# Tracked robot car kit for hired class sets

**Who and why**
- A rental firm lends class sets to schools. Pupils build the robot, program it, crash it and send it back.
- Volume: 1,000 a year. Middle-priced: a cheap repair matters more than the lowest first cost.

**Driving**
- At least 0.4 m/s on the flat; turns on the spot; climbs a 10° painted ramp.
- Follows 19 mm black tape on a light floor.
- Clears loose objects 5 mm high.
- Finds obstacles from 5 cm to 3 m away, ahead and to both sides.
- Programs load by USB; a phone can drive it.

**Size and mass**
- Fits a storage compartment 180 × 180 mm and 140 mm high, however it was left.
- At most 850 g with cells.

**Power**
- Uses two protected 18650 cells from the firm's stock: 18.4 × 68.5 mm, 2,600 mAh, 7.4 V together. They are charged outside the robot.
- Runs 2 hours at an average of 8 W.
- Cells change without opening the body.

**Hard use**
- Indoors, dry, dusty floors, 5 to 35 °C.
- No damage from cells put in backwards, or from both tracks held still for 10 seconds.
- No damage from driving into a wall at full speed.
- 200 running hours, replacing only wearing parts.

**Building and repair**
- Pupils build it with hand tools and no soldering.
- Wheels, tracks, motors, boards and sensors can each be replaced alone.

**Maker**
- A small educational robotics firm with assembly and electronics benches. It buys from moulders, machine shops, circuit board houses, sheet metal shops, casters, printing bureaus and parts catalogues.

The designer's answer:

**What the loads are**

1. **Drive torque.** At the 850 g limit the robot weighs 8.3 N. A 10° ramp takes 1.45 N, and I allow a fifth of the weight, 1.7 N, for track losses. Each track then pulls 1.6 N. With 19 teeth at 7.5 mm pitch the pitch radius is 22.8 mm, so each wheel needs 0.036 N·m. Turning on the spot takes more at a friction of 0.5. The weight rests under the wheels, as nothing presses on the links between them. The tracks are 134 mm apart on an 82.5 mm wheelbase, so scrubbing takes 0.5 × 8.3 × 82.5 / (2 × 134) = 1.3 N a track, plus 0.8 N of losses. That is 2.1 N, or 0.048 N·m at each drive wheel.

2. **Worst case.** A pupil holds a track still. The chosen gearmotor stalls at 0.3 N·m, which is 0.3 / 0.0228 = 13 N in the track. Every piece from shaft to idler must bear that.

**Fitting two long motors between two tracks**

3. **One motor at the rear right, one at the front left.** The gearmotor is rated 0.08 N·m at 210 rpm, which gives 3.5 turns a second × 142.5 mm = 0.5 m/s. With its encoder cap it is 61.6 mm long. Two of them end to end on one axle need a 126 mm box and make the robot 191 mm wide, over the 180 mm limit. Staggered, they fit a 95 mm box, and the robot is 160 mm wide over the pin heads.

4. **A folded box with a flat belly plate.** Two flat decks on pillars would need a bracket for each motor and each idler. A moulded shell would need a large tool for 1,000 a year. A box of 1.5 mm aluminium 5052 has the side walls already. It is 36 mm deep: the 25 mm gearbox lies 1 mm off the belly plate and leaves 8.5 mm under the deck for leads.

5. **The deck sets the length.** From the front come a 3 mm margin, the 35 mm servo plate, a 2.5 mm gap, the 47 mm control board, a 4.5 mm gap and the 42 mm battery holder: 134 mm. The holder would fit between the motors, but then every cell change would mean taking off the belly. On the deck, one small screw frees a sliding lid.

**Tracks that can be mended**

6. **Pinned links instead of a one-piece rubber belt.** A torn belt is scrapped whole; a broken link is one small moulding. There are 41 links a side, 82,000 a year, which justifies a mould. Acetal runs well on the 1.2 mm stainless pins. At 13 N the thinnest section, about 11.5 mm² just before the knuckles, sees 1.1 MPa.

7. **Wheels from flat plates.** Each wheel is two toothed 2 mm plates on three 13 mm standoffs. The plates are laser cut, so the tooth form needs no tool. A 1.5 mm pin through the index holes lines up the teeth while the screws are tightened.

8. **Drive path.** A brass hub grips the motor's flatted shaft with a set screw. Its own flat keys the inner plate, and an end screw clamps the outer one. The track's centre lies 18.5 mm beyond the gearbox bush, so a stall bends the shaft with 13.2 × 18.5 = 244 N·mm, or 40 MPa in 4 mm steel.

9. **Idler path.** When the taut run passes round the idler, it carries both runs, 26 N, 19.5 mm outside the wall. That is 0.51 N·m. A bare M3 screw would see about 380 MPa at its core, too close to the 450 MPa yield of A2-70 stainless. An 8 mm spacer clamped against the wall takes the moment while the screw is tight; as it sits over a slot, this joint is to be tested at stall. The wheel turns on two shielded 3 × 7 × 3 mm ball bearings. The outer one is pressed in. The inner one slides with 0.3 mm of float, so tightening cannot load the balls.

10. **A slot sets the slack.** A sprung idler would need more than 26 N of preload, or it would give way in a stall. The axle screw slides 2 mm out and 1 mm in instead.

**Seeing the line and the walls**

11. **Five reflective sensors at 14 mm pitch.** Each is 4.8 mm wide, and 14 + 4.8 = 18.8 mm, so 19 mm tape inside the row always covers one whole sensor. They stand 6.3 to 6.6 mm off the floor as the links pass round the wheels, the lowest point between the tracks.

12. **One ultrasonic module on a servo.** Three fixed modules would triple the sockets and mounts and still leave gaps between their beams. One module turned through 180° covers the half circle. About 20 g at 20 mm radius, brought to 500°/s in 0.05 s, takes 0.0014 N·m; the servo is rated 0.05.

**Supply and leads**

13. **Protection on the board.** Two transistors back to back block reversed cells, and a resettable fuse holds 1.5 A against 1.1 A in use, or 8 W / 6 V = 1.3 A when the cells are nearly empty. A warm fuse holds less, so its hold current at 35 °C has to be worked out from its maker's curve, then tested. Two stalled motors draw 2.6 A, below the fuse's 3 A trip, so the program must stop a motor whose encoder stands still. A pupil's program may leave that out, and 7.4 V × 2.6 A = 19 W could then heat the box until it burns a hand. The control board must therefore cut off a stalled motor by a timer circuit that no program can override; its delay has to be worked out. The model below still lacks this, and it holds up release.

14. **Plugged leads, cut to their runs.** The motor leads rise through the left deck slot, the battery lead through the right one and the line sensors' lead through the round hole. That last lead has one fold, so the belly plate can be lifted far enough to unplug it. The control board stands between two clear acrylic panels, which keep fingers and tools off its faces; its edges stay open.

**Making**

- Box: turret punched, with twelve drawn and tapped collars, then six bends. The corners stay open, so nothing is welded.
- Belly and toothed plates: laser cut, tumbled, anodised. Bearing bores are cut small, then drilled and reamed.
- Hubs, bearing tubes and axle spacers: turned from bar.
- Links: moulded, with side cores for the pin holes. Pins: headed wire, knurled under the head.
- Panels, servo plate and face: laser-cut 2 mm acrylic.
- Control, line sensor and adapter boards: FR4, made and soldered before packing.
- Bought: gearmotors, servo, ultrasonic module, bearings, battery holder, foam bumper blocks, standoffs, spacers and screws.

**Assembly and service**

1. Screw the four board studs into the deck from inside, then mount the motors.
2. Add the servo standoffs and battery holder.
3. Build the four wheels and fit them.
4. Thread spacers, panels and control board onto the studs; add the nuts, then plug in the motor, battery and line sensor leads.
5. Fit servo, horn and adapter board.
6. Wrap each track, supplied as a pinned strip, and press in its last pin. Set the slack and tighten the lock nut inside the box.
7. Plug in the line sensors and close the belly with four screws. Stick the two bumper blocks to the front wall, one on each side of the smiling face.
8. Plug in the ultrasonic module with its face; add cells and lid.

A track comes off sideways with its two wheels: a key reaches the drive wheel's set screw between wall and track, and the idler's lock nut is inside the box. A pin is then pushed out on the bench.

**Check against the brief**

- Compartment: met. 166 mm long with the bumper and the idlers fully out, 160 mm wide, 124 mm high.
- Mass: about 750 g estimated; to be weighed.
- Speed and turning: met by the motor's rating, 0.5 m/s against 0.4 m/s and 0.08 N·m against the 0.048 N·m of turning.
- Ramp: torque met; the grip of hard acetal on paint is to be tested. It must reach tan 10° = 0.18, or the links need rubber pads.
- Tape: met by spacing; sensor contrast to be tested. Clearance: met, 6.3 mm at the least.
- Obstacles: met by the module's 2 to 400 cm rating and the 180° sweep for those that reach its axis, 97 mm up; lower ones close by are to be tested, once the rental firm has said how low an obstacle counts.
- USB and phone: USB met, phone to be tested. The control board has a Bluetooth module, and a USB-C socket on its open right edge, between the battery plug and the power switch. A cable's plug passes about 10 mm above the track.
- Run time: met by estimate, to be tested. New cells hold 19.2 Wh, or 2.4 h at 8 W. A board rated only down to 7 V would stop before they are empty, after about three quarters of their charge, or 1.8 h. This one works down to 6 V, after about 95% of the charge, or 0.95 × 2.4 = 2.3 h. That leaves an eighth for age and cold: the test must include 5 °C, and the rental firm has to say when it retires cells. The fuse and transistors then leave 5.7 V, and the step-down converter, which can leave its switch on, needs 5.3 V to give 5 V. At 5.7 V the motors still give 0.5 × 5.7 / 7.4 = 0.39 m/s at 0.08 × 5.7 / 7.4 = 0.062 N·m. The flat takes less than a third of that torque, 0.85 N × 0.0228 m = 0.019 N·m, and there they do 0.5 × 0.3 / 0.22 × (5.7 / 7.4 − 0.019 / 0.3) = 0.48 m/s.
- Cells: met. The stock size fits the holder, and a change opens only its lid.
- Reversed cells: blocked by the circuit; to be tested.
- Ten-second stall: to be tested. The motor driver may warm by an estimated 105 K, which at 35 °C leaves 10 K before it shuts down; the delay of the missing cut-off must suit this too.
- Wall at full speed: met by estimate when hit squarely, to be tested. A wall more than about 40° off square strikes a track before the foam; what that blow does to the axle screw and motor shaft has to be worked out. With the head forward, the sensor cans lead the tracks by 11 mm, and only four 0.64 mm pins hold the module. They yield at about 7 N (4 × 0.64³/6 mm³ × 400 MPa / 10 mm). Two foam blocks on the front wall, 26 × 26 × 30 mm, therefore take the blow; they stand nearly 12 mm ahead of the head's farthest reach. With little load and fresh cells the robot may do 0.5 × 0.3 / 0.22 × 8.4 / 7.4 = 0.77 m/s, which is 0.85 × 0.77² / 2 = 0.25 J, and the tracks' push adds 0.03 J. The foam takes 50 kPa to squeeze it by a quarter, so at 8 mm the blocks push back with 72 N and have taken 72 × 0.008 / 2 = 0.29 J. The 12 g module and face then load their pins with about 1 N. The blocks are 17 mm off the floor, where the foot of a 10° ramp reaches 9 mm. A chair leg that passes between them can still strike the head. This stays open: either more foam closes the 32 mm gap, or the rental firm, still to be asked, agrees to replace the module, which unplugs in a minute.
- 200 hours: to be tested. Motor brushes and track pins are the likely limits. The slot takes up 4 mm, or 0.1 mm of wear a joint; after that the track needs new links and pins. Setting it means opening the belly.
- Dust and 5 to 35 °C: the bearings are shielded, but the box corners are open; both to be tested.
- Building: bearings and track strips are pressed together before packing; closing a track with pliers is to be tested.
- Separate repair: met, except that the five line sensors are soldered and change as one board. Whether that will do is a question for the rental firm.
- Price: not costed. The kit at 1,000 a year and its spare parts have to be priced before release.

design.py (build123d, millimetres) builds the pieces and their assembly, and ends with product, the parts list, where each made piece names the folder of its shop programs. Its other words: bodies: what moves as one, the first standing still; joins: how the copies of a body hold; joints: a tree, each at 0 in the pose drawn; loops: pins that close a linkage; couples: gears, screws, belts and cables; cables: drawn only; order: each copy with the way it comes from, and how far; show: about six seconds of the product at work; yearly: how many are made in a year; spec: the ratings, loads, sizes and flows of such a product; drives: what moves each axis; tools: tool points with their payload. Part 1 of 2:

FILE: design.py
"""Tracked teaching robot: a folded aluminium box on two link tracks, with line sensors and a panning ultrasonic head."""
from math import asin, atan2, cos, degrees, hypot, radians, sin, sqrt

from build123d import *


# The chassis frame: x to the rear, y to the robot's left, z from the deck's outer face toward the belly.
RIGHT, LEFT = -1, 1

# Box and belly plate
LENGTH, WIDTH, HEIGHT = 134, 95, 36
SHEET, BEND_R = 1.5, 1.5
SEAM = 3.5  # each wall stops this short of the corner
FLANGE = 14  # the end walls' return flanges carry the belly plate
BELLY_R = 3
M3, M3_CLEAR, M3_CORE, M3_PITCH = 3, 3.3, 2.5, 0.5
M2, M2_CLEAR, M2_CUT, M2_PITCH, M2_NUT_H = 2, 2.1, 2.3, 0.4, 1.6
TAP_COLLAR_D, TAP_COLLAR_H = M3 + SHEET, 1.3  # drawn into the box and tapped M3, for 2.8 of thread
COUNTERSINK_D, SENSOR_SINK_D, TAPPING_PILOT, TAPPING_CLEAR = 5.3, 4.3, 1.3, 1.9
FLAT_HEAD_D, FLAT_HEAD_RIM = 5.5, 0.4  # ISO 7046 M3
BELLY_SCREWS = [(x, y) for x in (-60, 60) for y in (-24, 24)]
CASTOR_HOLES = [(x, y) for x, _ in BELLY_SCREWS[::2] for y in (-8, 8)]
SPARE_D = 3
REAR_HOLES = [(y, HEIGHT / 2 + z) for y in (-8, 0, 8) for z in (-8.5, 8.5)]
SIDE_HOLES = [(0, 12, M3_CLEAR), (0, 29.5, M3_CLEAR), (9.5, 21, 4.5), (20.5, 21, 9), (-10, 21, 6)]
NOSE_Z, NOSE_D, EYE_Y, EYE_UP, EYE_D = 18, 7, 8.5, 4.5, 4  # the smiling face in the front wall
SMILE = [(-11.5, 0), (0, 9.5), (11.5, 0)]
BROW = [(5, -10), (8.5, -11), (12.5, -10)]
SMILE_W, BROW_W = 2, 1.5
BUMPER_W, BUMPER_L, BUMPER_Y = 26, 30, 29  # foam blocks on both sides of the face, longer than the head's farthest reach
DECK_SPARES = [(x, y) for x in (-51, -41) for y in (-30, 30)] + [(x, y) for x in (34, 58) for y in (-26, -14.5, 14.5, 26)]
EAR_SLOT_W, WINDOW_R = 2.4, 0.5  # at the servo's window
DECK_HOLE_D, SLOT_W, SIDE_SLOT_L, CROSS_SLOT_L, CROSS_SLOT_X = 20, 6, 26, 35, 20.5  # cable ways that pass the plugs

# Wheels
PITCH, TEETH, SPAN_LINKS = 7.5, 19, 11
LINKS = TEETH + 2 * SPAN_LINKS
TOOTH_ANGLE = 360 / TEETH
PITCH_R = PITCH / 2 / sin(radians(TOOTH_ANGLE / 2))
AXLE_X, AXLE_Z = SPAN_LINKS * PITCH / 2, 22.5
TRACK_Y = 67
PLATE_T, TIP_R, TIP_W, ROOT_R, SEAT_R = 2, 24.2, 1.2, 21.05, 2.3
SPOKE_W, WINDOW_IN_R, WINDOW_OUT_R, WINDOW_CORNER = 5.5, 9.4, 17.8, 2
BOLT_R = 9
INDEX_R, INDEX_D = 17.5, 1.5  # a pin through these holes keeps the teeth of two plates in line while their screws are tightened
TAKE_UP, LET_OFF = 2, 1  # how far the idler's screw slides out and in, in a slot behind its spacer, to set the track's slack
STANDOFF_L, STANDOFF_AF = 13, 4.7
WHEEL_W = STANDOFF_L + 2 * PLATE_T
WHEEL_Y = TRACK_Y - WHEEL_W / 2  # the face toward the box
HUB_D, HUB_Y, HUB_FLAT, HUB_PLAY, HUB_CHAMFER = 10, 49, 4.2, 0.3, 0.4
HUB_L = WHEEL_Y + WHEEL_W - PLATE_T - HUB_Y
HUB_FLAT_FROM, HUB_BORE_L, HUB_THREAD_L, SET_SCREW_Z = 8.5, 11, 8, 4
HUB_DRILL, HUB_DRILL_L = 3.8, HUB_BORE_L + 0.7
BEARING_D, BEARING_W, BEARING_RING_D, BEARING_FLANGE_D, BEARING_FLANGE_T = 7, 3, 4.3, 8.1, 0.8  # F683ZZ
BEARING_TIGHT, BEARING_FREE, SEAT_CHAMFER = 0.01, 0.02, 0.3  # an idler's outer bearing is pressed in and locates it; the inner one slides
BEARING_FLOAT = 0.3  # between the inner bearing's flange and its plate, twice what standoffs, flanges and tube scatter
BEARING_OUT = BEARING_W - BEARING_FLANGE_T - PLATE_T
SHIM_T, WASHER_T, NUT_H = 0.5, 0.5, 2.4
TUBE_L, TUBE_BORE = STANDOFF_L - 2 * BEARING_FLANGE_T - BEARING_FLOAT, 3.1
SPACER_D, SPACER_CHAMFER = 8, 0.3
SPACER_L = WHEEL_Y + BEARING_FLOAT - BEARING_OUT - SHIM_T - NUT_H - WIDTH / 2
TOP_TOOTH = {RIGHT: 87.5, LEFT: 84}  # where each track stands: the angle of the tooth nearest the belly side
# name, side, x, and how many teeth from that tooth the index spoke lies
DRIVES = [("right drive", RIGHT, AXLE_X, 11), ("left drive", LEFT, -AXLE_X, -1)]
IDLERS = [("right idler", RIGHT, -AXLE_X, 8), ("left idler", LEFT, AXLE_X, 2)]
WHEELS = DRIVES + IDLERS

# Track link: x from the pin of its wide end to the pin of its narrow end, z out of the loop
TRACK_W, KNUCKLE_R, LINK_PLAY = 24.5, 1.6, 0.15
LUG_Y, MID_LUG_Y = 10.2, 2.3
GROUSER_W, GROUSER_H, GROUSER_END_R, GROUSER_DIP, GROUSER_DIP_W = 2.2, 2.8, 2.2, 0.25, 8
RAIL_W, RAIL_TOP, RAIL_BOTTOM = 1, 1.15, -1
PANEL_Y, PANEL_TOP, PANEL_BOTTOM, RIB_W = 5.7, 0.3, -0.6, 0.8
RIB_Y = (2.2, 1.1)  # the two middle ribs close toward the narrow end
CROSS_RIB_X, CROSS_RIB_W = 4.5, 0.6  # across each side pocket
HORN_H, HORN_W, HORN_TAPER = 4.2, 2.2, 8
LINK_BACK, LINK_FOLD, SEAT_PLAY = 8, 60, 1  # how far a free link bends backward and forward, and rocks down into a wheel's teeth
PIN_D, PIN_TIGHT, PIN_FREE, PIN_HEAD_D, PIN_HEAD_H, PIN_EDGE = 1.2, 0.012, 0.15, 1.8, 0.6, 0.2
EYE_X = PITCH - PIN_FREE / 2  # the free eye lies short by half its play, so that a taut track has the wheels' pitch

# Gearmotor 25GA370 with Hall encoder
GEARBOX_D, GEARBOX_L, BOSS_D, BOSS_H, MOTOR_SCREW_X = 25, 21, 7, 2.5, 8.5
CAN_D, CAN_L = 24.4, 31
SHAFT_D, SHAFT_PLAY, SHAFT_L, SHAFT_FLAT, SHAFT_INSIDE = 4, 0.03, 12, 1.5, 8
ROTOR_D, MAGNET_D, MAGNET_T, ENCODER_GAP, ENCODER_TAB = 2, 14, 3, 1.5, 15
CAP_H, CAP_WALL, CAP_FLAT = 6.5, 1, 8.6  # the cap over the magnet is flat toward the socket
RATIO = 34
PCB = 1.6
ENCODER_Z = -GEARBOX_L - CAN_L - ENCODER_GAP - PCB

# Line sensors
SENSOR_X, SENSOR_PITCH, SENSOR_SCREW_Y = -25.2, 14, 21
SENSOR_YS = [k * SENSOR_PITCH for k in range(-2, 3)]
SENSOR_L, SENSOR_W, SENSOR_H, SENSOR_EYE_D, SENSOR_EYES = 6.4, 4.8, 6, 2.3, 2.9
SENSOR_WINDOW = (7, 6)
SENSOR_SCREWS = [(SENSOR_X, -SENSOR_SCREW_Y), (SENSOR_X, SENSOR_SCREW_Y)]
BELLY_SINKS = [(BELLY_SCREWS, COUNTERSINK_D), (SENSOR_SCREWS, SENSOR_SINK_D)]
LINE_L, LINE_W, LINE_TAB_W, LINE_TAB_Y = 70, 10, 30, -14  # the sensors' board
LINE_SPARES = [(x, -6) for x in (-12.5, 12.5)]

# Plugs and sockets: JST PH, 2.0 mm pitch
PH_PITCH, PH_DEPTH, PH_OUT, PLUG_TIGHT, SOCKET_INSET = 2, 4.5, 2.5, 0.04, 0.8
PH_SIDE, PH_TOP = (6, 5.5), (5, 6.6)  # depth and height of side-entry and top-entry sockets
XH_PITCH, XH_W, XH_SIDE = 2.5, 7.4, (7, 6.1)  # the battery's plug is the larger JST XH
HEADER_PITCH, HEADER_PIN, HEADER_H, PIN_SOCKET_H, SERVO_PLUG_L = 2.54, 0.64, 2.5, 8.5, 14
LINE_SOCKET = (0, LINE_TAB_Y + PH_SIDE[0] / 2 + SOCKET_INSET)

# Control board between its panels, in its own frame: x to the robot's right, y forward
BOARD_X, BOARD_L, BOARD_W, BOARD_R = -3, 71, 47, 3
POST_X, POST_Y = 32.5, 20.5
POSTS = [(x, y) for x in (-POST_X, POST_X) for y in (-POST_Y, POST_Y)]
ACRYLIC = 2
NYLON_D, LOW_SPACER, MID_SPACER, TOP_SPACER = 6, 5, 6, 8
BOARD_H = LOW_SPACER + ACRYLIC + MID_SPACER
TOP_PANEL_H = BOARD_H + PCB + TOP_SPACER
EDGE_SOCKET_X = BOARD_L / 2 - PH_SIDE[0] / 2 - SOCKET_INSET
MOTOR_SOCKETS = [(-EDGE_SOCKET_X, -8.7), (-EDGE_SOCKET_X, 8.7)]
POWER_SOCKET, HEAD_SOCKET, SERVO_HEADER, LINE_PORT = (BOARD_L / 2 - XH_SIDE[0] / 2, 12.9), (0, 19), (-20.6, 20.5), (0, -2.5)
BUTTONS, BUZZER, POWER_SWITCH = [(3.5, 6.9), (3.5, -9.3)], (-7.5, -1), (33.2, -11.4)
FRONT_PORT, REAR_PORTS = (13.4, 19), [(-7.5, -19), (8, -19), (21.5, -19)]  # they open upward, as the servo and the battery holder stand close
FRONT_NOTCH, REAR_NOTCH = (-7, 19.5), (-15.5, 27.5)  # from and to, in the upper panel
BUTTON_W, BUTTON_BODY_H, BUTTON_D, BUTTON_H, BUTTON_TRAVEL = 6, 3.5, 3.5, 11, 0.25  # the stem stands 1 above the upper panel
SLIDER_BODY, SLIDER_LEVER, SLIDER_TRAVEL = (8.6, 4.5, 4.4), (2, 4, 1.5), 2  # the power switch's lever stands out past the panels' edge
BUTTON_LEGS, BUTTON_SPAN, BUTTON_LEG_L, BUTTON_LEG_W, BUTTON_LEG_HOLE = (6.5, 4.5), 7, 3.5, 0.7, 1.1
SLIDER_PINS, SLIDER_PIN_HOLE, SLIDER_LUGS, SLIDER_LUG_HOLE = 2, 0.9, 8.2, 1.5
BUTTON_HOLE_D, SOUND_HOLE_D = 4.5, 3
USB_SIZE, USB_MOUTH, USB_TONGUE, USB_DEPTH = (8.94, 7.3, 3.2), (8.34, 2.56), (6.7, 0.7), 6.2  # USB-C, flush with the board's right edge
USB_SOCKET = (BOARD_L / 2 - USB_SIZE[1] / 2, 1)
USB_LEGS, USB_LEG_HOLE = (USB_SIZE[0] - 0.3, 4), 1.1

# Battery holder for two 18650 cells, in its own frame: x to the robot's right, y forward
HOLDER_L, HOLDER_W, HOLDER_H, HOLDER_R = 88, 42, 21.5, 1.5
HOLDER_X = LENGTH / 2 - HOLDER_W / 2
HOLDER_WALL, HOLDER_FLOOR, LID_T, CELL_ROOM, CONTACT_T = 1.5, 1.5, 1, 73, 0.4  # room for cells of 18.8, and 0.2 to the lid
HOLDER_SCREWS = [(x, 0) for x in (-33, -15, 3, 21)]  # in the valley between the cells, 1 clear of both
COLLAR_HEAD_D, COLLAR_HEAD_T = 7.5, 0.7  # DIN 967 M3: the collar spreads the load on the plastic floor
HOLDER_OUTLET = (-13, 5.5)
CELL_D, CELL_L, CELL_Y, STUD_H, CONTACT_D = 18.4, 68.5, 9.7, 1, 9  # an 18650 with its protection board
CELL_Z = HOLDER_FLOOR + CELL_D / 2
ROOM_FROM = HOLDER_WALL - HOLDER_L / 2
ROOM_TO = ROOM_FROM + CELL_ROOM
LID_SCREW_X = ROOM_TO + 2.4
SPRING_L = CELL_ROOM - CELL_L - 2 * CONTACT_T - STUD_H

# Head
SERVO_X, SERVO_POST_H = -46.5, 12
SERVO_POSTS = [(x, y) for x in (-13, 13) for y in (-9, 9)]
SERVO_L, SERVO_W, SERVO_EARS, SERVO_EAR_T, SERVO_HOLES = 22.8, 12.2, 32.3, 2.5, 27.8
SERVO_UP, SERVO_DOWN, SERVO_OFFSET, COLLAR_D, COLLAR_H, SPLINE_D, SPLINE_H = 6.8, 15.9, 5.3, 11.6, 4, 4.8, 3
SERVO_WINDOW, LEAD_NOTCH, SERVO_PLATE, SERVO_PLATE_R = (12.8, 23.3), (5, 1.3), (33, 35), 3
EAR_HOLES = [(0, -SERVO_HOLES / 2), (0, SERVO_HOLES / 2)]
SERVO_LEAD_Z = 4 - SERVO_DOWN
EARS_H = SERVO_POST_H + ACRYLIC
PAN_X, PAN = SERVO_X - SERVO_OFFSET, 90
HORN_TOP, HORN_T, HORN_SCREW_X = 15, 1.5, 6.5
ADAPTER, ADAPTER_R, ADAPTER_HOLE_D = 30, 6, 7.5
MODULE_SOCKET, ADAPTER_SOCKET = (0, 9.5), (0, -10.5)
MODULE_L, MODULE_W, MODULE_T, MODULE_PINS = 45, 20, 1.2, 4.7
SONAR_X, SONAR_D, SONAR_L, CRYSTAL_Y = 13, 16, 12, 7.8
EYES_H = HORN_TOP + PCB + PIN_SOCKET_H + MODULE_W / 2
FACE_GAP, FACE_PLAY, FACE_PAD, FACE_PAD_Y = 1.5, 0.3, (8, 12), -2
EAR, EAR_R, EAR_ROOT = (15, 25.5), 1.2, (7.5, 14.5)
CHEEK, TEMPLE, JAW, CHIN = (28, -5), (24, 11.5), (19, -22), (0, -29)
WHISKERS, WHISKER_W = [((29, -8.5), (17.5, -12.5)), ((27, -15), (16, -18.5))], 1.8
SNOUT_Y, LIP = -12, [(0, -17.5), (3.5, -19.5), (7.5, -18.5)]

EAR_RUN, EAR_RISE = LENGTH / 2 - PAN_X - EAR[0], EARS_H + EYES_H + EAR[1] - HOLDER_H
TILT = degrees(atan2(EAR_RISE, EAR_RUN) + asin(EAR_R / hypot(EAR_RISE, EAR_RUN)))
POSE = Pos(0, 0, LENGTH / 2 * sin(radians(TILT)) + HOLDER_H * cos(radians(TILT))) * Rot(0, TILT, 0)

ON_BASE = (Align.CENTER, Align.CENTER, Align.MIN)
UNDER_BASE = (Align.CENTER, Align.CENTER, Align.MAX)


def polar(r, angle):
    return r * cos(radians(angle)), r * sin(radians(angle))


def upright(x, y, height):
    """A frame at that height over the deck: x to the robot's right, y forward, z up as it drives."""
    return Location(Plane((x, y, -height), x_dir=(0, -1, 0), z_dir=(0, 0, -1)))


def on_deck(x, spots):
    """Spots of an upright frame that stands at x, in the chassis frame."""
    return [(x - v, -u) for u, v in spots]


# ---------------------------------------------------------------- chassis

DECK_COLLARS = on_deck(SERVO_X, SERVO_POSTS) + on_deck(HOLDER_X, HOLDER_SCREWS)
DECK_STUDS = on_deck(BOARD_X, POSTS)  # tapped in the plain sheet: these threads only hold the board's screws upright
SIDE_SLOTS = [(BOARD_X, -POST_X), (BOARD_X, POST_X)]
IDLER_SLOT_X = AXLE_X + (TAKE_UP - LET_OFF) / 2
BOSS_HOLE_D = BOSS_D + 0.3


def deck_openings():
    """The deck's windows, slots and holes."""
    with BuildSketch() as openings:
        with Locations((SERVO_X, 0)):
            RectangleRounded(SERVO_WINDOW[1], SERVO_WINDOW[0], WINDOW_R)
            SlotCenterToCenter(SERVO_HOLES, EAR_SLOT_W)
        with Locations((BOARD_X, 0)):
            Circle(DECK_HOLE_D / 2)
        with Locations(SIDE_SLOTS):
            SlotOverall(SIDE_SLOT_L, SLOT_W)
        with Locations((CROSS_SLOT_X, 0)):
            SlotOverall(CROSS_SLOT_L, SLOT_W, rotation=90)
        with Locations(DECK_SPARES):
            Circle(SPARE_D / 2)
        with Locations(DECK_COLLARS + DECK_STUDS):
            Circle(M3 / 2)
    return openings.sketch


def side_openings(side):
    """A side wall's holes, as x and z: the motor's face at one axle, the slot for the idler's screw at the other."""
    with BuildSketch() as openings:
        with Locations((-side * AXLE_X, AXLE_Z)):
            Circle(BOSS_HOLE_D / 2)
            with GridLocations(2 * MOTOR_SCREW_X, 0, 2, 1):
                Circle(M3_CLEAR / 2)
        with Locations((side * IDLER_SLOT_X, AXLE_Z)):
            SlotCenterToCenter(TAKE_UP + LET_OFF, M3_CLEAR)
        for x, z, d in SIDE_HOLES:
            with Locations((x, z)):
                Circle(d / 2)
    return openings.sketch


def front_openings():
    """The smiling face, as y and z."""
    with BuildSketch() as openings:
        with Locations((0, NOSE_Z)):
            Circle(NOSE_D / 2)
            with Locations((-EYE_Y, -EYE_UP), (EYE_Y, -EYE_UP)):
                Circle(EYE_D / 2)
            SlotArc(Edge.make_three_point_arc(*SMILE), SMILE_W)
            for side in (RIGHT, LEFT):
                SlotArc(Edge.make_three_point_arc(*[(side * y, z) for y, z in BROW]), BROW_W)
    return openings.sketch


def rear_openings():
    with BuildSketch() as openings:
        with Locations(REAR_HOLES):
            Circle(SPARE_D / 2)
    return openings.sketch


def make_box():
    with BuildPart() as box:
        with BuildSketch(Plane.XZ):  # deck, end walls and their flanges
            with Locations((0, HEIGHT / 2)):
                RectangleRounded(LENGTH, HEIGHT, BEND_R + SHEET)
                RectangleRounded(LENGTH - 2 * SHEET, HEIGHT - 2 * SHEET, BEND_R, mode=Mode.SUBTRACT)
            with Locations((0, HEIGHT)):
                Rectangle(LENGTH - 2 * FLANGE, HEIGHT, mode=Mode.SUBTRACT)
        extrude(amount=WIDTH / 2 - SEAM, both=True)
        with BuildSketch(Plane.YZ):  # side walls
            with Locations((0, HEIGHT)):
                RectangleRounded(WIDTH, 2 * HEIGHT, BEND_R + SHEET)
                RectangleRounded(WIDTH - 2 * SHEET, 2 * (HEIGHT - SHEET), BEND_R, mode=Mode.SUBTRACT)
            with Locations((0, 2 * HEIGHT)):
                Rectangle(2 * WIDTH, 2 * HEIGHT, mode=Mode.SUBTRACT)
        extrude(amount=LENGTH / 2 - SEAM, both=True)
        extrude(deck_openings(), SHEET, dir=(0, 0, 1), mode=Mode.SUBTRACT)
        for side in (RIGHT, LEFT):
            extrude(Plane.XZ.offset(-side * WIDTH / 2) * side_openings(side), SHEET, dir=(0, -side, 0), mode=Mode.SUBTRACT)
        extrude(Plane.YZ.offset(-LENGTH / 2) * front_openings(), SHEET, dir=(1, 0, 0), mode=Mode.SUBTRACT)
        extrude(Plane.YZ.offset(LENGTH / 2) * rear_openings(), SHEET, dir=(-1, 0, 0), mode=Mode.SUBTRACT)
        for spots, hole in ((BELLY_SCREWS, M3), (CASTOR_HOLES, M3_CLEAR)):
            with Locations([(x, y, HEIGHT) for x, y in spots]):
                Hole(hole / 2, SHEET)
        for spots, z in ((DECK_COLLARS, SHEET), (BELLY_SCREWS, HEIGHT - SHEET - TAP_COLLAR_H)):
            with BuildSketch(Plane.XY.offset(z)):
                with Locations(spots):
                    Circle(TAP_COLLAR_D / 2)
                    Circle(M3 / 2, mode=Mode.SUBTRACT)
            extrude(amount=TAP_COLLAR_H)
    return box.part


def belly_outline():
    with BuildSketch() as outline:
        RectangleRounded(LENGTH, WIDTH, BELLY_R)
        with Locations([(SENSOR_X, y) for y in SENSOR_YS]):
            Rectangle(*SENSOR_WINDOW, mode=Mode.SUBTRACT)
        with Locations(BELLY_SCREWS + SENSOR_SCREWS):
            Circle(M3_CLEAR / 2, mode=Mode.SUBTRACT)
        with Locations(CASTOR_HOLES):
            Circle(SPARE_D / 2, mode=Mode.SUBTRACT)
    return outline.sketch


def make_bumper():
    with BuildPart() as bumper:
        Box(BUMPER_W, BUMPER_W, BUMPER_L, align=ON_BASE)
    return bumper.part


def make_belly_plate():
    with BuildPart() as plate:
        extrude(belly_outline(), SHEET)
        for spots, sink in BELLY_SINKS:
            with Locations([(x, y, SHEET) for x, y in spots]):
                CounterSinkHole(M3_CLEAR / 2, sink / 2, counter_sink_angle=90)
    return plate.part


# ---------------------------------------------------------------- wheels

def tooth_flank():
    """The tip's corner of the tooth on +x, and the point where its straight flank runs into the round seat."""
    corner = Vector(TIP_R, TIP_W / 2)
    seat = Vector(polar(ROOT_R + SEAT_R, TOOTH_ANGLE / 2))
    reach = corner - seat
    swing = 90 - degrees(asin(SEAT_R / reach.length))
    return corner, seat + reach.normalized().rotate(Axis.Z, -swing) * SEAT_R


def toothed_outline(centre_d, flat=None):
    corner, foot = tooth_flank()
    flip = lambda p: Vector(p.X, -p.Y)
    with BuildSketch() as windows:
        Circle(WINDOW_OUT_R)
        Circle(WINDOW_IN_R, mode=Mode.SUBTRACT)
        with PolarLocations(WINDOW_OUT_R / 2 + 1, 3):
            Rectangle(WINDOW_OUT_R, SPOKE_W, mode=Mode.SUBTRACT)
        fillet(windows.vertices(), WINDOW_CORNER)
    with BuildSketch() as outline:
        with BuildLine():
            for k in range(TEETH):
                turned = lambda p, more=0: p.rotate(Axis.Z, (k + more) * TOOTH_ANGLE)
                Polyline(turned(flip(foot)), turned(flip(corner)), turned(corner), turned(foot))
                ThreePointArc(turned(foot), turned(Vector(ROOT_R, 0), 0.5), turned(flip(foot), 1))
        make_face()
        add(windows.sketch, mode=Mode.SUBTRACT)
        with PolarLocations(BOLT_R, 3):
            Circle(M3_CLEAR / 2, mode=Mode.SUBTRACT)
        with Locations((INDEX_R, 0)):
            Circle(INDEX_D / 2, mode=Mode.SUBTRACT)
        Circle(centre_d / 2, mode=Mode.SUBTRACT)
        if flat:
            with Locations((flat + 0.5, 0)):
                Rectangle(1, 0.6 * centre_d)
    return outline.sketch


def toothed_plate(outline):
    with BuildPart() as plate:
        extrude(outline, PLATE_T)
    return plate.part


def make_outer_drive_plate():
    return toothed_plate(toothed_outline(M3_CLEAR))


def make_inner_drive_plate():  # the flat in its bore takes the hub's torque
    return toothed_plate(toothed_outline(HUB_D + HUB_PLAY, HUB_FLAT + HUB_PLAY / 2))


def bearing_plate(seat):
    """A toothed plate whose bore is the seat of an F683 bearing, which goes in from the top."""
    with BuildPart() as plate:
        extrude(toothed_outline(seat), PLATE_T)
        with Locations((0, 0, PLATE_T)):
            CounterSinkHole(seat / 2, BEARING_D / 2 + SEAT_CHAMFER, counter_sink_angle=90)
    return plate.part


def make_idler_plate():
    return bearing_plate(BEARING_D - BEARING_TIGHT)


def make_inner_idler_plate():
    return bearing_plate(BEARING_D + BEARING_FREE)


def make_drive_hub():
    with BuildPart() as hub:
        Cylinder(HUB_D / 2, HUB_L, align=ON_BASE)
        chamfer(hub.edges().filter_by(GeomType.CIRCLE), HUB_CHAMFER)
        with Locations((HUB_FLAT, 0, HUB_FLAT_FROM)):
            Box(HUB_D, HUB_D, HUB_L, align=(Align.MIN, Align.CENTER, Align.MIN), mode=Mode.SUBTRACT)
        Cylinder(M3_CORE / 2, HUB_L, align=ON_BASE, mode=Mode.SUBTRACT)
        with BuildSketch(Plane.XZ):  # reamed for the 4 mm D shaft of a 25GA370, down to the drill's point
            bore, drilled = SHAFT_D / 2, HUB_DRILL / 2
            Polygon((0, 0), (bore + HUB_CHAMFER, 0), (bore, HUB_CHAMFER), (bore, HUB_BORE_L), (drilled, HUB_BORE_L), (drilled, HUB_DRILL_L),
                    (0, HUB_DRILL_L + 0.3 * HUB_DRILL), align=None)
        revolve(axis=Axis.Z, mode=Mode.SUBTRACT)
        with Locations((0, 0, HUB_L)):
            Hole(M3 / 2, HUB_THREAD_L)
        with Locations(Location((0, 0, SET_SCREW_Z), (0, 90, 0))):
            Cylinder(M3 / 2, HUB_D, align=ON_BASE, mode=Mode.SUBTRACT)
    return hub.part


def sleeve(outside, bore, length, edge=0):
    with BuildPart() as part:
        Cylinder(outside / 2, length, align=ON_BASE)
        if edge:
            chamfer(part.edges().filter_by(GeomType.CIRCLE), edge)
        Hole(bore / 2)
    return part.part


def make_bearing_tube():
    return sleeve(BEARING_RING_D, TUBE_BORE, TUBE_L)


def make_axle_spacer():
    return sleeve(SPACER_D, TUBE_BORE, SPACER_L, SPACER_CHAMFER)


def make_bearing_outer_ring():  # the flange lies below z = 0
    with BuildPart() as ring:
        Cylinder(BEARING_D / 2, BEARING_W - BEARING_FLANGE_T, align=ON_BASE)
        Cylinder(BEARING_FLANGE_D / 2, BEARING_FLANGE_T, align=UNDER_BASE)
        Hole(BEARING_RING_D / 2 + 0.03)
        with Locations((0, 0, -BEARING_FLANGE_T), (0, 0, BEARING_W - BEARING_FLANGE_T)):
            Cylinder(BEARING_D / 2 - 0.5, 0.4, mode=Mode.SUBTRACT)  # the shields lie below the faces
    return ring.part


def make_bearing_inner_ring():
    return sleeve(BEARING_RING_D, M3, BEARING_W)


# ---------------------------------------------------------------- tracks

def pin_barrel(x, y0, y1, r):
    """A round of the link along its pin, from y0 to y1."""
    return Solid.make_cylinder(r, y1 - y0, Plane((x, y0, 0), z_dir=(0, 1, 0)))


def link_body():
    """The link without its pin holes."""
    half, clear = TRACK_W / 2, KNUCKLE_R + LINK_PLAY
    inner, outer = MID_LUG_Y + LINK_PLAY, LUG_Y - LINK_PLAY  # the narrow end's knuckles lie between the next link's lugs
    start, end = clear + 0.1, PITCH - clear - 0.1
    with BuildPart() as link:
        with BuildSketch(Plane.YZ) as bar:  # the grouser bridges the knuckles of the link before
            Rectangle(TRACK_W, GROUSER_H, align=(Align.CENTER, Align.MIN))
            fillet(bar.vertices().group_by(Axis.Y)[-1], GROUSER_END_R)
            with Locations((0, GROUSER_H)):
                Rectangle(GROUSER_DIP_W, 2 * GROUSER_DIP, mode=Mode.SUBTRACT)
        extrude(amount=GROUSER_W / 2, both=True)
        with BuildSketch(Plane.XY.offset(RAIL_BOTTOM)):  # side rails, round the tooth windows
            Polygon((0, half), (0, half - 1.3 * RAIL_W), (start, half - 1.3 * RAIL_W), (end - 0.4, outer - RAIL_W), (PITCH, outer - RAIL_W),
                    (PITCH, outer), (end, outer), (start, half), align=None)
            mirror(about=Plane.XZ)
        extrude(amount=RAIL_TOP - RAIL_BOTTOM)
        with BuildSketch(Plane.XY.offset(PANEL_BOTTOM)) as panel:
            Polygon((0, 0), (0, MID_LUG_Y), (start, MID_LUG_Y), (start, PANEL_Y), (PITCH, PANEL_Y), (PITCH, inner), (end, inner), (end, 0), align=None)
            mirror(about=Plane.XZ)
        extrude(amount=RAIL_TOP - PANEL_BOTTOM)
        with BuildSketch(Plane.XY.offset(PANEL_TOP)):  # five pockets between the ribs
            x0, x1, rib = start + CROSS_RIB_W, PITCH - KNUCKLE_R - 0.1, RIB_W / 2
            Polygon((x0, RIB_Y[0] + rib), (x1, RIB_Y[1] + rib), (x1, PANEL_Y - RIB_W), (x0, PANEL_Y - RIB_W), align=None)
            with Locations((CROSS_RIB_X, 0)):
                Rectangle(CROSS_RIB_W, TRACK_W, mode=Mode.SUBTRACT)
            mirror(about=Plane.XZ)
            Polygon((x0, rib - RIB_Y[0]), (x1, rib - RIB_Y[1]), (x1, RIB_Y[1] - rib), (x0, RIB_Y[0] - rib), align=None)
        extrude(amount=RAIL_TOP, mode=Mode.SUBTRACT)
        with BuildSketch(Plane.XY.offset(PANEL_BOTTOM)):  # the guide horn runs between a wheel's two plates
            with Locations((PITCH / 2, 0)):
                Rectangle(end - start - 0.2, HORN_W)
        extrude(amount=-HORN_H - PANEL_BOTTOM, taper=HORN_TAPER)
        fillet(link.faces().sort_by(Axis.Z)[0].edges().filter_by(Axis.Y), 1)
        for y0, y1 in ((-half, -LUG_Y), (-MID_LUG_Y, MID_LUG_Y), (LUG_Y, half)):
            add(pin_barrel(0, y0, y1, KNUCKLE_R))
        for y0, y1 in ((-LUG_Y, -MID_LUG_Y), (MID_LUG_Y, LUG_Y)):
            add(pin_barrel(0, y0, y1, clear), mode=Mode.SUBTRACT)
        for y0, y1 in ((-outer, -inner), (inner, outer)):
            add(pin_barrel(PITCH, y0, y1, KNUCKLE_R))
    return link.part


def make_track_link():
    with BuildPart() as link:
        add(link_body())
        add(pin_barrel(0, -TRACK_W, TRACK_W, (PIN_D - PIN_TIGHT) / 2), mode=Mode.SUBTRACT)
        add(pin_barrel(EYE_X, -TRACK_W, TRACK_W, (PIN_D + PIN_FREE) / 2), mode=Mode.SUBTRACT)
    return link.part


def make_track_pin():  # a knurl under the head bites into the outer lug; its ridges are left plain
    with BuildPart() as pin:
        Cylinder(PIN_D / 2, TRACK_W, align=UNDER_BASE)
        chamfer(pin.edges().sort_by(Axis.Z)[0], PIN_EDGE)
        Cylinder(PIN_HEAD_D / 2, PIN_HEAD_H, align=ON_BASE)
        chamfer(pin.edges().sort_by(Axis.Z)[-1], PIN_EDGE)
    return pin.part


def track_pins(side, run=0):
    """x and z of a track's pins, round the loop from the front of the belly-side run, after the wheels have turned by run degrees."""
    angle = TOP_TOOTH[side] + TOOTH_ANGLE / 2 - run
    passed = round((90 - angle) / TOOTH_ANGLE)
    angle += passed * TOOTH_ANGLE
    wrap = round((angle + 90) / TOOTH_ANGLE)  # links on the rear wheel
    seats = [polar(PITCH_R, angle - k * TOOTH_ANGLE) for k in range(TEETH)]
    loop = [(seats[0][0] - AXLE_X + k * PITCH, seats[0][1]) for k in range(SPAN_LINKS)]
    loop += [(x + AXLE_X, z) for x, z in seats[:wrap]]
    loop += [(seats[wrap][0] + AXLE_X - k * PITCH, seats[wrap][1]) for k in range(SPAN_LINKS)]
    loop += [(x - AXLE_X, z) for x, z in seats[wrap:]]
    return [(loop[(k + passed) % LINKS][0], loop[(k + passed) % LINKS][1] + AXLE_Z) for k in range(LINKS)]


def link_slopes(pins):
    return [degrees(atan2(a[1] - b[1], b[0] - a[0])) for a, b in zip(pins, pins[1:] + pins[:1])]


def link_places(side):
    pins = track_pins(side)
    return [Pos(x, side * TRACK_Y, z) * Rot(0, slope, 0) for (x, z), slope in zip(pins, link_slopes(pins))]


# ---------------------------------------------------------------- gearmotor: face on z = 0, shaft toward +z, socket toward +x

def make_gearbox():
    with BuildPart() as gearbox:
        Cylinder(GEARBOX_D / 2, GEARBOX_L, align=UNDER_BASE)
        chamfer(gearbox.edges().filter_by(GeomType.CIRCLE), 0.4)
        with GridLocations(2 * MOTOR_SCREW_X, 0, 2, 1):
            Hole(M3 / 2, 5.5)
        Cylinder(BOSS_D / 2, BOSS_H, align=ON_BASE)  # the shaft's sintered bush
        Hole(SHAFT_D / 2, SHAFT_INSIDE)
        Hole(ROTOR_D / 2 + 0.02)
    return gearbox.part


def make_motor_can():
    with BuildPart() as can:
        with Locations((0, 0, -GEARBOX_L)):
            Cylinder(CAN_D / 2, CAN_L, align=UNDER_BASE)
        fillet(can.edges().filter_by(GeomType.CIRCLE), 0.8)
        with Locations((0, 0, -GEARBOX_L - CAN_L)):
            Cylinder(3.2, ENCODER_GAP, align=UNDER_BASE)
            with GridLocations(0, 18, 1, 2):  # terminals, soldered into the encoder's board
                Box(2, 0.5, ENCODER_GAP, align=UNDER_BASE)
        Hole(ROTOR_D / 2 + 0.02)
    return can.part


def make_encoder_board():
    with BuildPart() as board:
        with BuildSketch(Plane.XY.offset(ENCODER_Z)):
            Circle(CAN_D / 2)
            Rectangle(ENCODER_TAB, 17, align=(Align.MIN, Align.CENTER))
            Circle(ROTOR_D, mode=Mode.SUBTRACT)
        extrude(amount=PCB)
        with Locations((0, 0, ENCODER_Z)):
            with PolarLocations(MAGNET_D / 2 + 1.8, 2, 135, 180):  # two Hall sensors
                Box(1.5, 4, 4.5, align=UNDER_BASE)
    return board.part


def make_encoder_cap():  # keeps the leads off the magnet
    with BuildPart() as cap:
        with BuildSketch(Plane.XY.offset(ENCODER_Z)):
            Circle(CAN_D / 2)
            with Locations((CAP_FLAT, 0)):
                Rectangle(CAN_D, CAN_D, align=(Align.MIN, Align.CENTER), mode=Mode.SUBTRACT)
        extrude(amount=-CAP_H)
        offset(amount=-CAP_WALL, openings=cap.faces().sort_by(Axis.Z)[-1])
        fillet(cap.faces().sort_by(Axis.Z)[0].edges(), 0.6)
    return cap.part


def make_motor_rotor():  # the motor's spindle, with the encoder's magnet disc on its tail
    tail = ENCODER_Z - ENCODER_GAP - MAGNET_T
    with BuildPart() as rotor:
        with Locations((0, 0, tail)):
            Cylinder(MAGNET_D / 2, MAGNET_T, align=ON_BASE)
            Cylinder(ROTOR_D / 2, -tail - SHAFT_INSIDE - 0.5, align=ON_BASE)
    return rotor.part


def make_motor_shaft():  # its flat faces +x
    with BuildPart() as shaft:
        with Locations((0, 0, -SHAFT_INSIDE)):
            Cylinder((SHAFT_D - SHAFT_PLAY) / 2, SHAFT_INSIDE + SHAFT_L, align=ON_BASE)
        chamfer(shaft.edges().sort_by(Axis.Z)[-1], 0.3)
        with Locations((SHAFT_FLAT, 0, SHAFT_L)):
            Box(SHAFT_D, SHAFT_D, 8, align=(Align.MIN, Align.CENTER, Align.MAX), mode=Mode.SUBTRACT)
    return shaft.part


# ---------------------------------------------------------------- boards, plugs and sockets

def board_outline():
    with BuildSketch() as outline:
        RectangleRounded(BOARD_L, BOARD_W, BOARD_R)
        with Locations(POSTS):
            Circle(M3_CLEAR / 2, mode=Mode.SUBTRACT)
    return outline.sketch


def line_board_outline():
    with BuildSketch() as outline:
        SlotOverall(LINE_L, LINE_W)
        Rectangle(LINE_TAB_W + 2, -LINE_TAB_Y, align=(Align.CENTER, Align.MAX))
        fillet([v for v in outline.vertices() if v.Y < 0 and abs(v.X) < LINE_TAB_W * 0.6], 1.5)
        with Locations(LINE_SPARES + [(-SENSOR_SCREW_Y, 0), (SENSOR_SCREW_Y, 0)]):
            Circle(M3_CLEAR / 2, mode=Mode.SUBTRACT)
    return outline.sketch


def adapter_outline():
    with BuildSketch() as outline:
        RectangleRounded(ADAPTER, ADAPTER, ADAPTER_R)
        Circle(ADAPTER_HOLE_D / 2, mode=Mode.SUBTRACT)
        with GridLocations(2 * HORN_SCREW_X, 0, 2, 1):
            Circle(M2_CUT / 2, mode=Mode.SUBTRACT)
    return outline.sketch


def flat_piece(outline, thickness):
    with BuildPart() as piece:
        extrude(outline, thickness, dir=(0, 0, 1))
    return piece.part


def make_control_board():
    with BuildPart() as board:
        extrude(board_outline(), PCB)
        with Locations(BUTTONS):
            with GridLocations(*BUTTON_LEGS, 2, 2):
                Hole(BUTTON_LEG_HOLE / 2)
        with Locations(USB_SOCKET):
            with GridLocations(USB_LEGS[1], USB_LEGS[0], 2, 2):
                Hole(USB_LEG_HOLE / 2)
        with Locations(POWER_SWITCH):
            for pitch, count, hole in ((SLIDER_PINS, 3, SLIDER_PIN_HOLE), (SLIDER_LUGS, 2, SLIDER_LUG_HOLE)):
                with GridLocations(0, pitch, 1, count):
                    Hole(hole / 2)
    return board.part


def make_line_sensor_board():
    return flat_piece(line_board_outline(), PCB)


def make_adapter_board():
    return flat_piece(adapter_outline(), PCB)


def lower_panel_outline():
    with BuildSketch() as outline:
        add(board_outline())
        with Locations(LINE_PORT):
            RectangleRounded(ph_width(7) + 3, PH_TOP[0] + 4, 1.5, mode=Mode.SUBTRACT)  # for the line sensors' plug
    return outline.sketch


def upper_panel_outline():
    with BuildSketch() as outline:
        add(board_outline())
        for (start, end), edge in ((FRONT_NOTCH, BOARD_W / 2), (REAR_NOTCH, -BOARD_W / 2)):  # for the plugs of the head and the spare ports
            with Locations(((start + end) / 2, edge)):
                RectangleRounded(end - start, 16, 1.5, mode=Mode.SUBTRACT)
        with Locations((BOARD_L / 2, POWER_SWITCH[1])):  # room for a finger at the power switch
            RectangleRounded(12, 10, 3, mode=Mode.SUBTRACT)
        with Locations(BUTTONS):
            Circle(BUTTON_HOLE_D / 2, mode=Mode.SUBTRACT)
        with Locations(BUZZER):
            Circle(SOUND_HOLE_D / 2, mode=Mode.SUBTRACT)
    return outline.sketch


def make_lower_panel():
    return flat_piece(lower_panel_outline(), ACRYLIC)


def make_upper_panel():
    return flat_piece(upper_panel_outline(), ACRYLIC)


def make_line_sensor():
    with BuildPart() as sensor:
        Box(SENSOR_W, SENSOR_L, SENSOR_H, align=ON_BASE)
        chamfer(sensor.edges().filter_by(Axis.Z).group_by(Axis.Y)[0].sort_by(Axis.X)[0], 0.6)
        with Locations((0, -SENSOR_EYES / 2, SENSOR_H), (0, SENSOR_EYES / 2, SENSOR_H)):
            Hole(SENSOR_EYE_D / 2, 1.3)
            with Locations((0, 0, -1.3)):
                Sphere(1)
    return sensor.part


def make_button_body():
    side, pin, kink = BUTTON_W / 2, BUTTON_LEGS[0] / 2, BUTTON_SPAN / 2
    with BuildPart() as body:
        Box(BUTTON_W, BUTTON_W, BUTTON_BODY_H - 0.4, align=ON_BASE)
        with Locations((0, 0, BUTTON_BODY_H)):
            Box(BUTTON_W - 0.3, BUTTON_W - 0.3, 0.4, align=UNDER_BASE)  # the steel cover
            with GridLocations(0.76 * BUTTON_W, 0.76 * BUTTON_W, 2, 2):
                Cylinder(0.07 * BUTTON_W, 0.2, align=ON_BASE)  # the pegs that rivet it on
            Cylinder(BUTTON_D / 2 + 0.1, 2.6, mode=Mode.SUBTRACT)
        for y in (-BUTTON_LEGS[1] / 2, BUTTON_LEGS[1] / 2):
            with BuildSketch(Plane.XZ.offset(y)):  # kinked legs hold it in the board until it is soldered
                with BuildLine():
                    Polyline((side - 0.3, 1), (side - 0.3, 1.3), (pin + 0.15, 1.3), (pin + 0.15, 0), (kink, -1), (pin + 0.15, -2), (pin + 0.1, -BUTTON_LEG_L),
                             (pin - 0.1, -BUTTON_LEG_L), (pin - 0.15, -2), (kink - 0.3, -1), (pin - 0.15, 0), (pin - 0.15, 1), close=True)
                make_face()
                mirror(about=Plane.YZ)
            extrude(amount=BUTTON_LEG_W / 2, both=True)
    return body.part


def make_button_stem():
    with BuildPart() as stem:
        with Locations((0, 0, BUTTON_H)):
            Cylinder(BUTTON_D / 2, BUTTON_H - BUTTON_BODY_H + 0.8, align=UNDER_BASE)
        chamfer(stem.faces().sort_by(Axis.Z)[-1].edges(), 0.15)
    return stem.part


def make_switch_body():  # its slot faces -y
    length, depth, height = SLIDER_BODY
    with BuildPart() as body:
        with Locations((0, 0, height / 2)):
            Box(length - 0.4, depth, height - 0.4)
            with Locations((0, -0.4, 0)):
                Box(length, depth - 0.8, height)  # the steel frame, folded round the base
            with Locations((0, -depth / 2, 0)):
                Box(SLIDER_LEVER[0] + SLIDER_TRAVEL + 0.2, 2, SLIDER_LEVER[2] + 0.2, mode=Mode.SUBTRACT)
        with Locations((0, 0, -1.2)):
            with GridLocations(SLIDER_PINS, 0, 3, 1):
                Box(0.6, 0.4, 4)
        with Locations((0, 0, -1)):
            with GridLocations(SLIDER_LUGS, 0, 2, 1):
                Box(0.3, 1.1, 4)
    return body.part


def make_switch_lever():  # switched on
    with BuildPart() as lever:
        with Locations((-SLIDER_TRAVEL / 2, -SLIDER_BODY[1] / 2 - SLIDER_LEVER[1], SLIDER_BODY[2] / 2)):
            Box(SLIDER_LEVER[0], SLIDER_LEVER[1] + 0.95, SLIDER_LEVER[2], align=(Align.CENTER, Align.MIN, Align.CENTER))
    return lever.part


def make_usb_socket():  # its mouth faces -y; the shell's four legs are soldered through the board
    width, depth, height = USB_SIZE
    with BuildPart() as socket:
        Box(width, depth, height, align=ON_BASE)
        fillet(socket.edges().filter_by(Axis.Y), 1)
        with BuildSketch(Plane.XZ.offset(depth / 2)):
            with Locations((0, height / 2)):
                SlotOverall(*USB_MOUTH)
                Rectangle(*USB_TONGUE, mode=Mode.SUBTRACT)
        extrude(amount=-USB_DEPTH, mode=Mode.SUBTRACT)
        with Locations((0, 0, 1.2)):
            with GridLocations(*USB_LEGS, 2, 2):
                Box(0.3, 0.9, 3, align=UNDER_BASE)
    return socket.part


def ph_width(ways):
    return (ways - 1) * PH_PITCH + 5.9


SIDE_MOUTH = Location((0, -PH_SIDE[0] / 2, PH_SIDE[1] / 2), (90, 0, 0))
POWER_MOUTH = Location((0, -XH_SIDE[0] / 2, XH_SIDE[1] / 2), (90, 0, 0))
TOP_MOUTH = Pos(0, 0, PH_TOP[1])


def ph_nose(ways, more=0):
    """What of a plug lies in its socket, with the rib that keys it."""
    with BuildPart() as nose:
        Box(ph_width(ways) - 2.6 + more, 3.2 + more, PH_DEPTH, align=UNDER_BASE)
        with Locations((0, 1.6, 0)):
            Box(ph_width(ways) - 6.4, 1, PH_DEPTH, align=UNDER_BASE)
    return nose.part


def make_socket(ways, size, mouth, width=None):
    with BuildPart() as socket:
        Box(width or ph_width(ways), *size, align=ON_BASE)
        add(mouth * ph_nose(ways), mode=Mode.SUBTRACT)
    return socket.part


def make_plug(ways, pitch=PH_PITCH):
    with BuildPart() as plug:
        add(ph_nose(ways, PLUG_TIGHT))
        Box(ph_width(ways) - 2.1, 4.4, PH_OUT, align=ON_BASE)
        with Locations((0, 0, PH_OUT)):
            with GridLocations(pitch, 0, ways, 1):
                Box(1.5, 2, 1, mode=Mode.SUBTRACT)  # the wires' mouths
    return plug.part


def make_servo_header():  # three angled pins of 2.54 mm pitch, pointing to +y
    with BuildPart() as header:
        Box(3 * HEADER_PITCH, HEADER_H, HEADER_H + 0.2, align=ON_BASE)
        with Locations((0, HEADER_H / 2 + 3, HEADER_H / 2 + 0.2)):
            with GridLocations(HEADER_PITCH, 0, 3, 1):
                Box(HEADER_PIN, 6, HEADER_PIN)
    return header.part


def pin_housing(ways, length):
    """A row of spring contacts for 2.54 mm pins, open toward +z."""
    with BuildPart() as housing:
        Box(ways * HEADER_PITCH, HEADER_H, length, align=ON_BASE)
        with Locations((0, 0, length)):
            with GridLocations(HEADER_PITCH, 0, ways, 1):
                Box(HEADER_PIN - PLUG_TIGHT, HEADER_PIN - PLUG_TIGHT, 6.5, align=UNDER_BASE, mode=Mode.SUBTRACT)
    return housing.part


# ---------------------------------------------------------------- battery holder

def lid_dovetail(play):
    with BuildPart() as tail:
        with BuildSketch(Plane((-HOLDER_L / 2, 0, HOLDER_H), x_dir=(0, 1, 0), z_dir=(1, 0, 0))):
            low, high = HOLDER_W / 2 - 0.8 - play, HOLDER_W / 2 - HOLDER_WALL - play
            Polygon((low, -LID_T), (high, 0), (-high, 0), (-low, -LID_T), align=None)
        extrude(amount=HOLDER_L / 2 + LID_SCREW_X + 2.6)
    return tail.part


def make_holder_case():
    inside = HOLDER_W - 2 * HOLDER_WALL
    from_corner = (Align.MIN, Align.CENTER, Align.MIN)
    with BuildPart() as case:
        Box(HOLDER_L, HOLDER_W, HOLDER_H, align=ON_BASE)
        fillet(case.edges().filter_by(Axis.Z), HOLDER_R)
        fillet(case.faces().sort_by(Axis.Z)[0].edges(), 0.8)
        with Locations((ROOM_FROM, 0, HOLDER_FLOOR)):
            Box(CELL_ROOM, inside, HOLDER_H, align=from_corner, mode=Mode.SUBTRACT)
        with Locations((ROOM_TO + HOLDER_WALL, 0, HOLDER_FLOOR)):  # the room where the leads are soldered on
            Box(HOLDER_L / 2 - ROOM_TO - 2 * HOLDER_WALL, inside, HOLDER_H - HOLDER_FLOOR - LID_T, align=from_corner, mode=Mode.SUBTRACT)
        with Locations((LID_SCREW_X, 0, HOLDER_FLOOR)):  # boss for the lid's screw
            Cylinder(2.3, HOLDER_H - HOLDER_FLOOR, align=ON_BASE)
        with Locations((LID_SCREW_X, 0, HOLDER_H)):
            Hole(TAPPING_PILOT / 2, 7)
        with Locations((ROOM_FROM, 0, HOLDER_FLOOR)):  # the rib between the cells, with a slit for the bridge contact
            Box(CELL_ROOM, 0.8, CELL_Z + 5, align=from_corner)
        with Locations((ROOM_FROM + CONTACT_T / 2, 0, CELL_Z)):
            Box(CONTACT_T, inside, CONTACT_D, mode=Mode.SUBTRACT)
        add(lid_dovetail(0), mode=Mode.SUBTRACT)
        with Locations([Location((ROOM_TO, y, CELL_Z), (0, 90, 0)) for y in (-CELL_Y, CELL_Y)]):
            Cylinder(1, 2 * HOLDER_WALL + 1, mode=Mode.SUBTRACT)  # the contacts' rivets
        with BuildSketch(Plane.YZ.offset(HOLDER_L / 2)):
            with Locations(HOLDER_OUTLET):
                SlotOverall(4.6, 2.6)
        extrude(amount=-HOLDER_WALL, mode=Mode.SUBTRACT)
        with Locations([(x, y, HOLDER_FLOOR) for x, y in HOLDER_SCREWS]):  # ordered with these four holes, and gaps in the rib
            Cylinder(COLLAR_HEAD_D / 2 + 0.5, HOLDER_H, align=ON_BASE, mode=Mode.SUBTRACT)
            Hole(M3_CLEAR / 2, HOLDER_FLOOR)
    return case.part


def make_holder_lid():
    with BuildPart() as lid:
        add(lid_dovetail(0.05))
        with Locations((10 - HOLDER_L / 2, 0, HOLDER_H)):
            with GridLocations(2, 0, 5, 1):
                Box(0.8, 16, 0.6, mode=Mode.SUBTRACT)  # grip for the thumb
        with Locations((LID_SCREW_X, 0)):
            Hole(TAPPING_CLEAR / 2, 2 * HOLDER_H)
    return lid.part


def cell_contact(sprung):
    """A contact along +z from its plate: a coil spring as it is pressed by the cell, or a stud."""
    with BuildPart() as contact:
        if sprung:
            with BuildSketch(Plane.XZ):
                Polygon((3.2, 0), (4, 0), (3, SPRING_L), (2.2, SPRING_L), align=None)
            revolve(axis=Axis.Z)
        else:
            Cylinder(2.5, STUD_H, align=ON_BASE)
    return contact.part


def make_holder_bridge():  # puts the two cells in series
    with BuildPart() as bridge:
        with Locations((0, 0, CONTACT_T / 2)):
            Box(HOLDER_W - 2 * HOLDER_WALL, CONTACT_D, CONTACT_T)
        for x, sprung in ((CELL_Y, True), (-CELL_Y, False)):
            with Locations((x, 0, CONTACT_T)):
                add(cell_contact(sprung))
    return bridge.part

def make_holder_terminal(sprung):
    with BuildPart() as terminal:
        Cylinder(CONTACT_D / 2, CONTACT_T, align=ON_BASE)
        Cylinder(1, HOLDER_WALL, align=UNDER_BASE)
        with Locations((0, 0, -HOLDER_WALL)):  # the rivet's head takes the lead
            Cylinder(1.6, 0.5, align=UNDER_BASE)
        with Locations((0, 0, CONTACT_T)):
            add(cell_contact(sprung))
    return terminal.part


def make_cell():
    with BuildPart() as cell:
        Cylinder(CELL_D / 2, CELL_L - 1.2, align=ON_BASE)
        chamfer(cell.edges().filter_by(GeomType.CIRCLE), 0.4)
        Cylinder(3.3, CELL_L, align=ON_BASE)
    return cell.part


# ---------------------------------------------------------------- head

def servo_plate_outline():
    with BuildSketch() as outline:
        RectangleRounded(*SERVO_PLATE, SERVO_PLATE_R)
        Rectangle(*SERVO_WINDOW, mode=Mode.SUBTRACT)
        with Locations(SERVO_POSTS):
            Circle(M3_CLEAR / 2, mode=Mode.SUBTRACT)
        SlotCenterToCenter(SERVO_HOLES, M2_CUT, rotation=90, mode=Mode.SUBTRACT)
        with Locations((0, SERVO_WINDOW[1] / 2)):  # the servo's lead passes here as it drops in
            Rectangle(LEAD_NOTCH[0], 2 * LEAD_NOTCH[1], mode=Mode.SUBTRACT)
    return outline.sketch


def make_servo_plate():
    return flat_piece(servo_plate_outline(), ACRYLIC)


def make_servo_case():  # the ears' underside on z = 0, the output on the axis, the lead toward +y
    with BuildPart() as case:
        with Locations((0, -SERVO_OFFSET, -SERVO_DOWN)):
            Box(SERVO_W, SERVO_L, SERVO_UP + SERVO_DOWN, align=ON_BASE)
        fillet(case.edges().filter_by(Axis.Z), 0.6)
        with BuildSketch():
            with Locations((0, -SERVO_OFFSET)):
                RectangleRounded(SERVO_W, SERVO_EARS, 1)
                with GridLocations(0, SERVO_HOLES, 1, 2):
                    Circle(M2_CLEAR / 2, mode=Mode.SUBTRACT)
        extrude(amount=SERVO_EAR_T)
        with BuildSketch(Plane.XY.offset(SERVO_UP)):
            Circle(COLLAR_D / 2)
            with Locations((0, -6.6)):
                Circle(2.8)
        extrude(amount=COLLAR_H)
        with Locations((0, 0, SERVO_UP + COLLAR_H)):
            Hole(SPLINE_D / 2 + 0.05, COLLAR_H)
        with Locations((0, SERVO_L / 2 - SERVO_OFFSET, SERVO_LEAD_Z)):
            Box(4.2, 2, 1.8, mode=Mode.SUBTRACT)  # where the lead comes out
    return case.part


def make_servo_output():  # the 21 teeth of its spline are left plain
    with BuildPart() as output:
        with Locations((0, 0, SERVO_UP)):
            Cylinder(SPLINE_D / 2, COLLAR_H + SPLINE_H, align=ON_BASE)
        with Locations((0, 0, SERVO_UP + COLLAR_H + SPLINE_H)):
            Hole(1, 4.5)
    return output.part


def make_servo_horn():
    low = SERVO_UP + COLLAR_H + 0.5
    with BuildPart() as horn:
        with Locations((0, 0, low)):
            Cylinder(SPLINE_D / 2 + 1.1, HORN_TOP - low, align=ON_BASE)
            Cylinder((SPLINE_D - PLUG_TIGHT) / 2, SPLINE_H - 0.5, align=ON_BASE, mode=Mode.SUBTRACT)
        with BuildSketch(Plane.XY.offset(HORN_TOP - HORN_T)):
            SlotOverall(2 * HORN_SCREW_X + 7, 5)
            Circle(SPLINE_D / 2, mode=Mode.SUBTRACT)
            with GridLocations(2 * HORN_SCREW_X, 0, 2, 1):  # two of its holes are drilled out for M2; the others are left off
                Circle(M2_CLEAR / 2, mode=Mode.SUBTRACT)
        extrude(amount=HORN_T)
        Hole(M2_CLEAR / 2)
    return horn.part


def make_sonar_board():  # HC-SR04: its front on z = 0, y up, four angled pins at the back
    with BuildPart() as board:
        Box(MODULE_L, MODULE_W, MODULE_T, align=UNDER_BASE)
        with GridLocations(MODULE_L - 3.5, MODULE_W - 3.5, 2, 2):
            Hole(0.8)
        with BuildSketch():
            with Locations((0, CRYSTAL_Y)):
                SlotOverall(9.6, 3.6)
        extrude(amount=3.4)
        with Locations((-14, 0, -MODULE_T), (14, 0, -MODULE_T), (0, 3, -MODULE_T)):
            Box(8.7, 4, 1.5, align=UNDER_BASE)  # its three chips
        with Locations((0, (HEADER_H - MODULE_W) / 2, -MODULE_T)):
            Box(4 * HEADER_PITCH, HEADER_H, MODULE_PINS - MODULE_T + HEADER_PIN, align=UNDER_BASE)
        with Locations((0, -MODULE_W / 2 - 3, -MODULE_PINS)):
            with GridLocations(HEADER_PITCH, 0, 4, 1):
                Box(HEADER_PIN, 6, HEADER_PIN)
    return board.part


def make_sonar_can():
    with BuildPart() as can:
        Cylinder(SONAR_D / 2, SONAR_L, align=ON_BASE)
        fillet(can.edges().sort_by(Axis.Z)[-1], 0.6)
        with Locations((0, 0, SONAR_L)):
            Hole(SONAR_D / 2 - 1.5, 1.3)
    return can.part


def make_sonar_mesh():
    with BuildPart() as mesh:
        with Locations((0, 0, SONAR_L - 1.3)):
            Cylinder(SONAR_D / 2 - 1.5, 0.6, align=ON_BASE)
    return mesh.part


def face_outline():
    on_ear = lambda angle: Vector(EAR) + Vector(polar(EAR_R, angle))
    with BuildSketch() as outline:
        with BuildLine():
            ThreePointArc(CHIN, JAW, CHEEK)
            ThreePointArc(CHEEK, TEMPLE, on_ear(40))
            ThreePointArc(on_ear(40), on_ear(95), on_ear(150))
            Polyline(on_ear(150), EAR_ROOT, (0, EAR_ROOT[1]), CHIN)
        make_face()
        for start, end in WHISKERS:
            SlotArc(Edge.make_line(start, end), WHISKER_W, mode=Mode.SUBTRACT)
        mirror(about=Plane.YZ)
        with GridLocations(2 * SONAR_X, 0, 2, 1):
            Circle((SONAR_D + FACE_PLAY) / 2, mode=Mode.SUBTRACT)
        with Locations((0, CRYSTAL_Y)):
            SlotOverall(10.4, 4.6, mode=Mode.SUBTRACT)
        with Locations((0, SNOUT_Y)):
            SlotOverall(6, 3, mode=Mode.SUBTRACT)
        SlotArc(Edge.make_line((0, SNOUT_Y), (0, LIP[0][1] + 0.5)), WHISKER_W - 0.2, mode=Mode.SUBTRACT)
        for side in (RIGHT, LEFT):
            SlotArc(Edge.make_three_point_arc(*[(side * (x + 0.3), y) for x, y in LIP]), WHISKER_W, mode=Mode.SUBTRACT)
    return outline.sketch


def make_face_pad():
    with BuildPart() as pad:
        Box(*FACE_PAD, FACE_GAP, align=ON_BASE)
    return pad.part


def make_face_plate():
    return flat_piece(face_outline(), ACRYLIC)


# ---------------------------------------------------------------- standard parts

def hexagon(across, height, bore):
    with BuildPart() as part:
        Cylinder(0.59 * across, height, align=ON_BASE)
        chamfer(part.edges().filter_by(GeomType.CIRCLE), 0.07 * across)
        with BuildSketch():
            RegularPolygon(across / 2, 6, major_radius=False, rotation=30)
        extrude(amount=height, mode=Mode.INTERSECT)
        Hole(bore / 2)
    return part.part
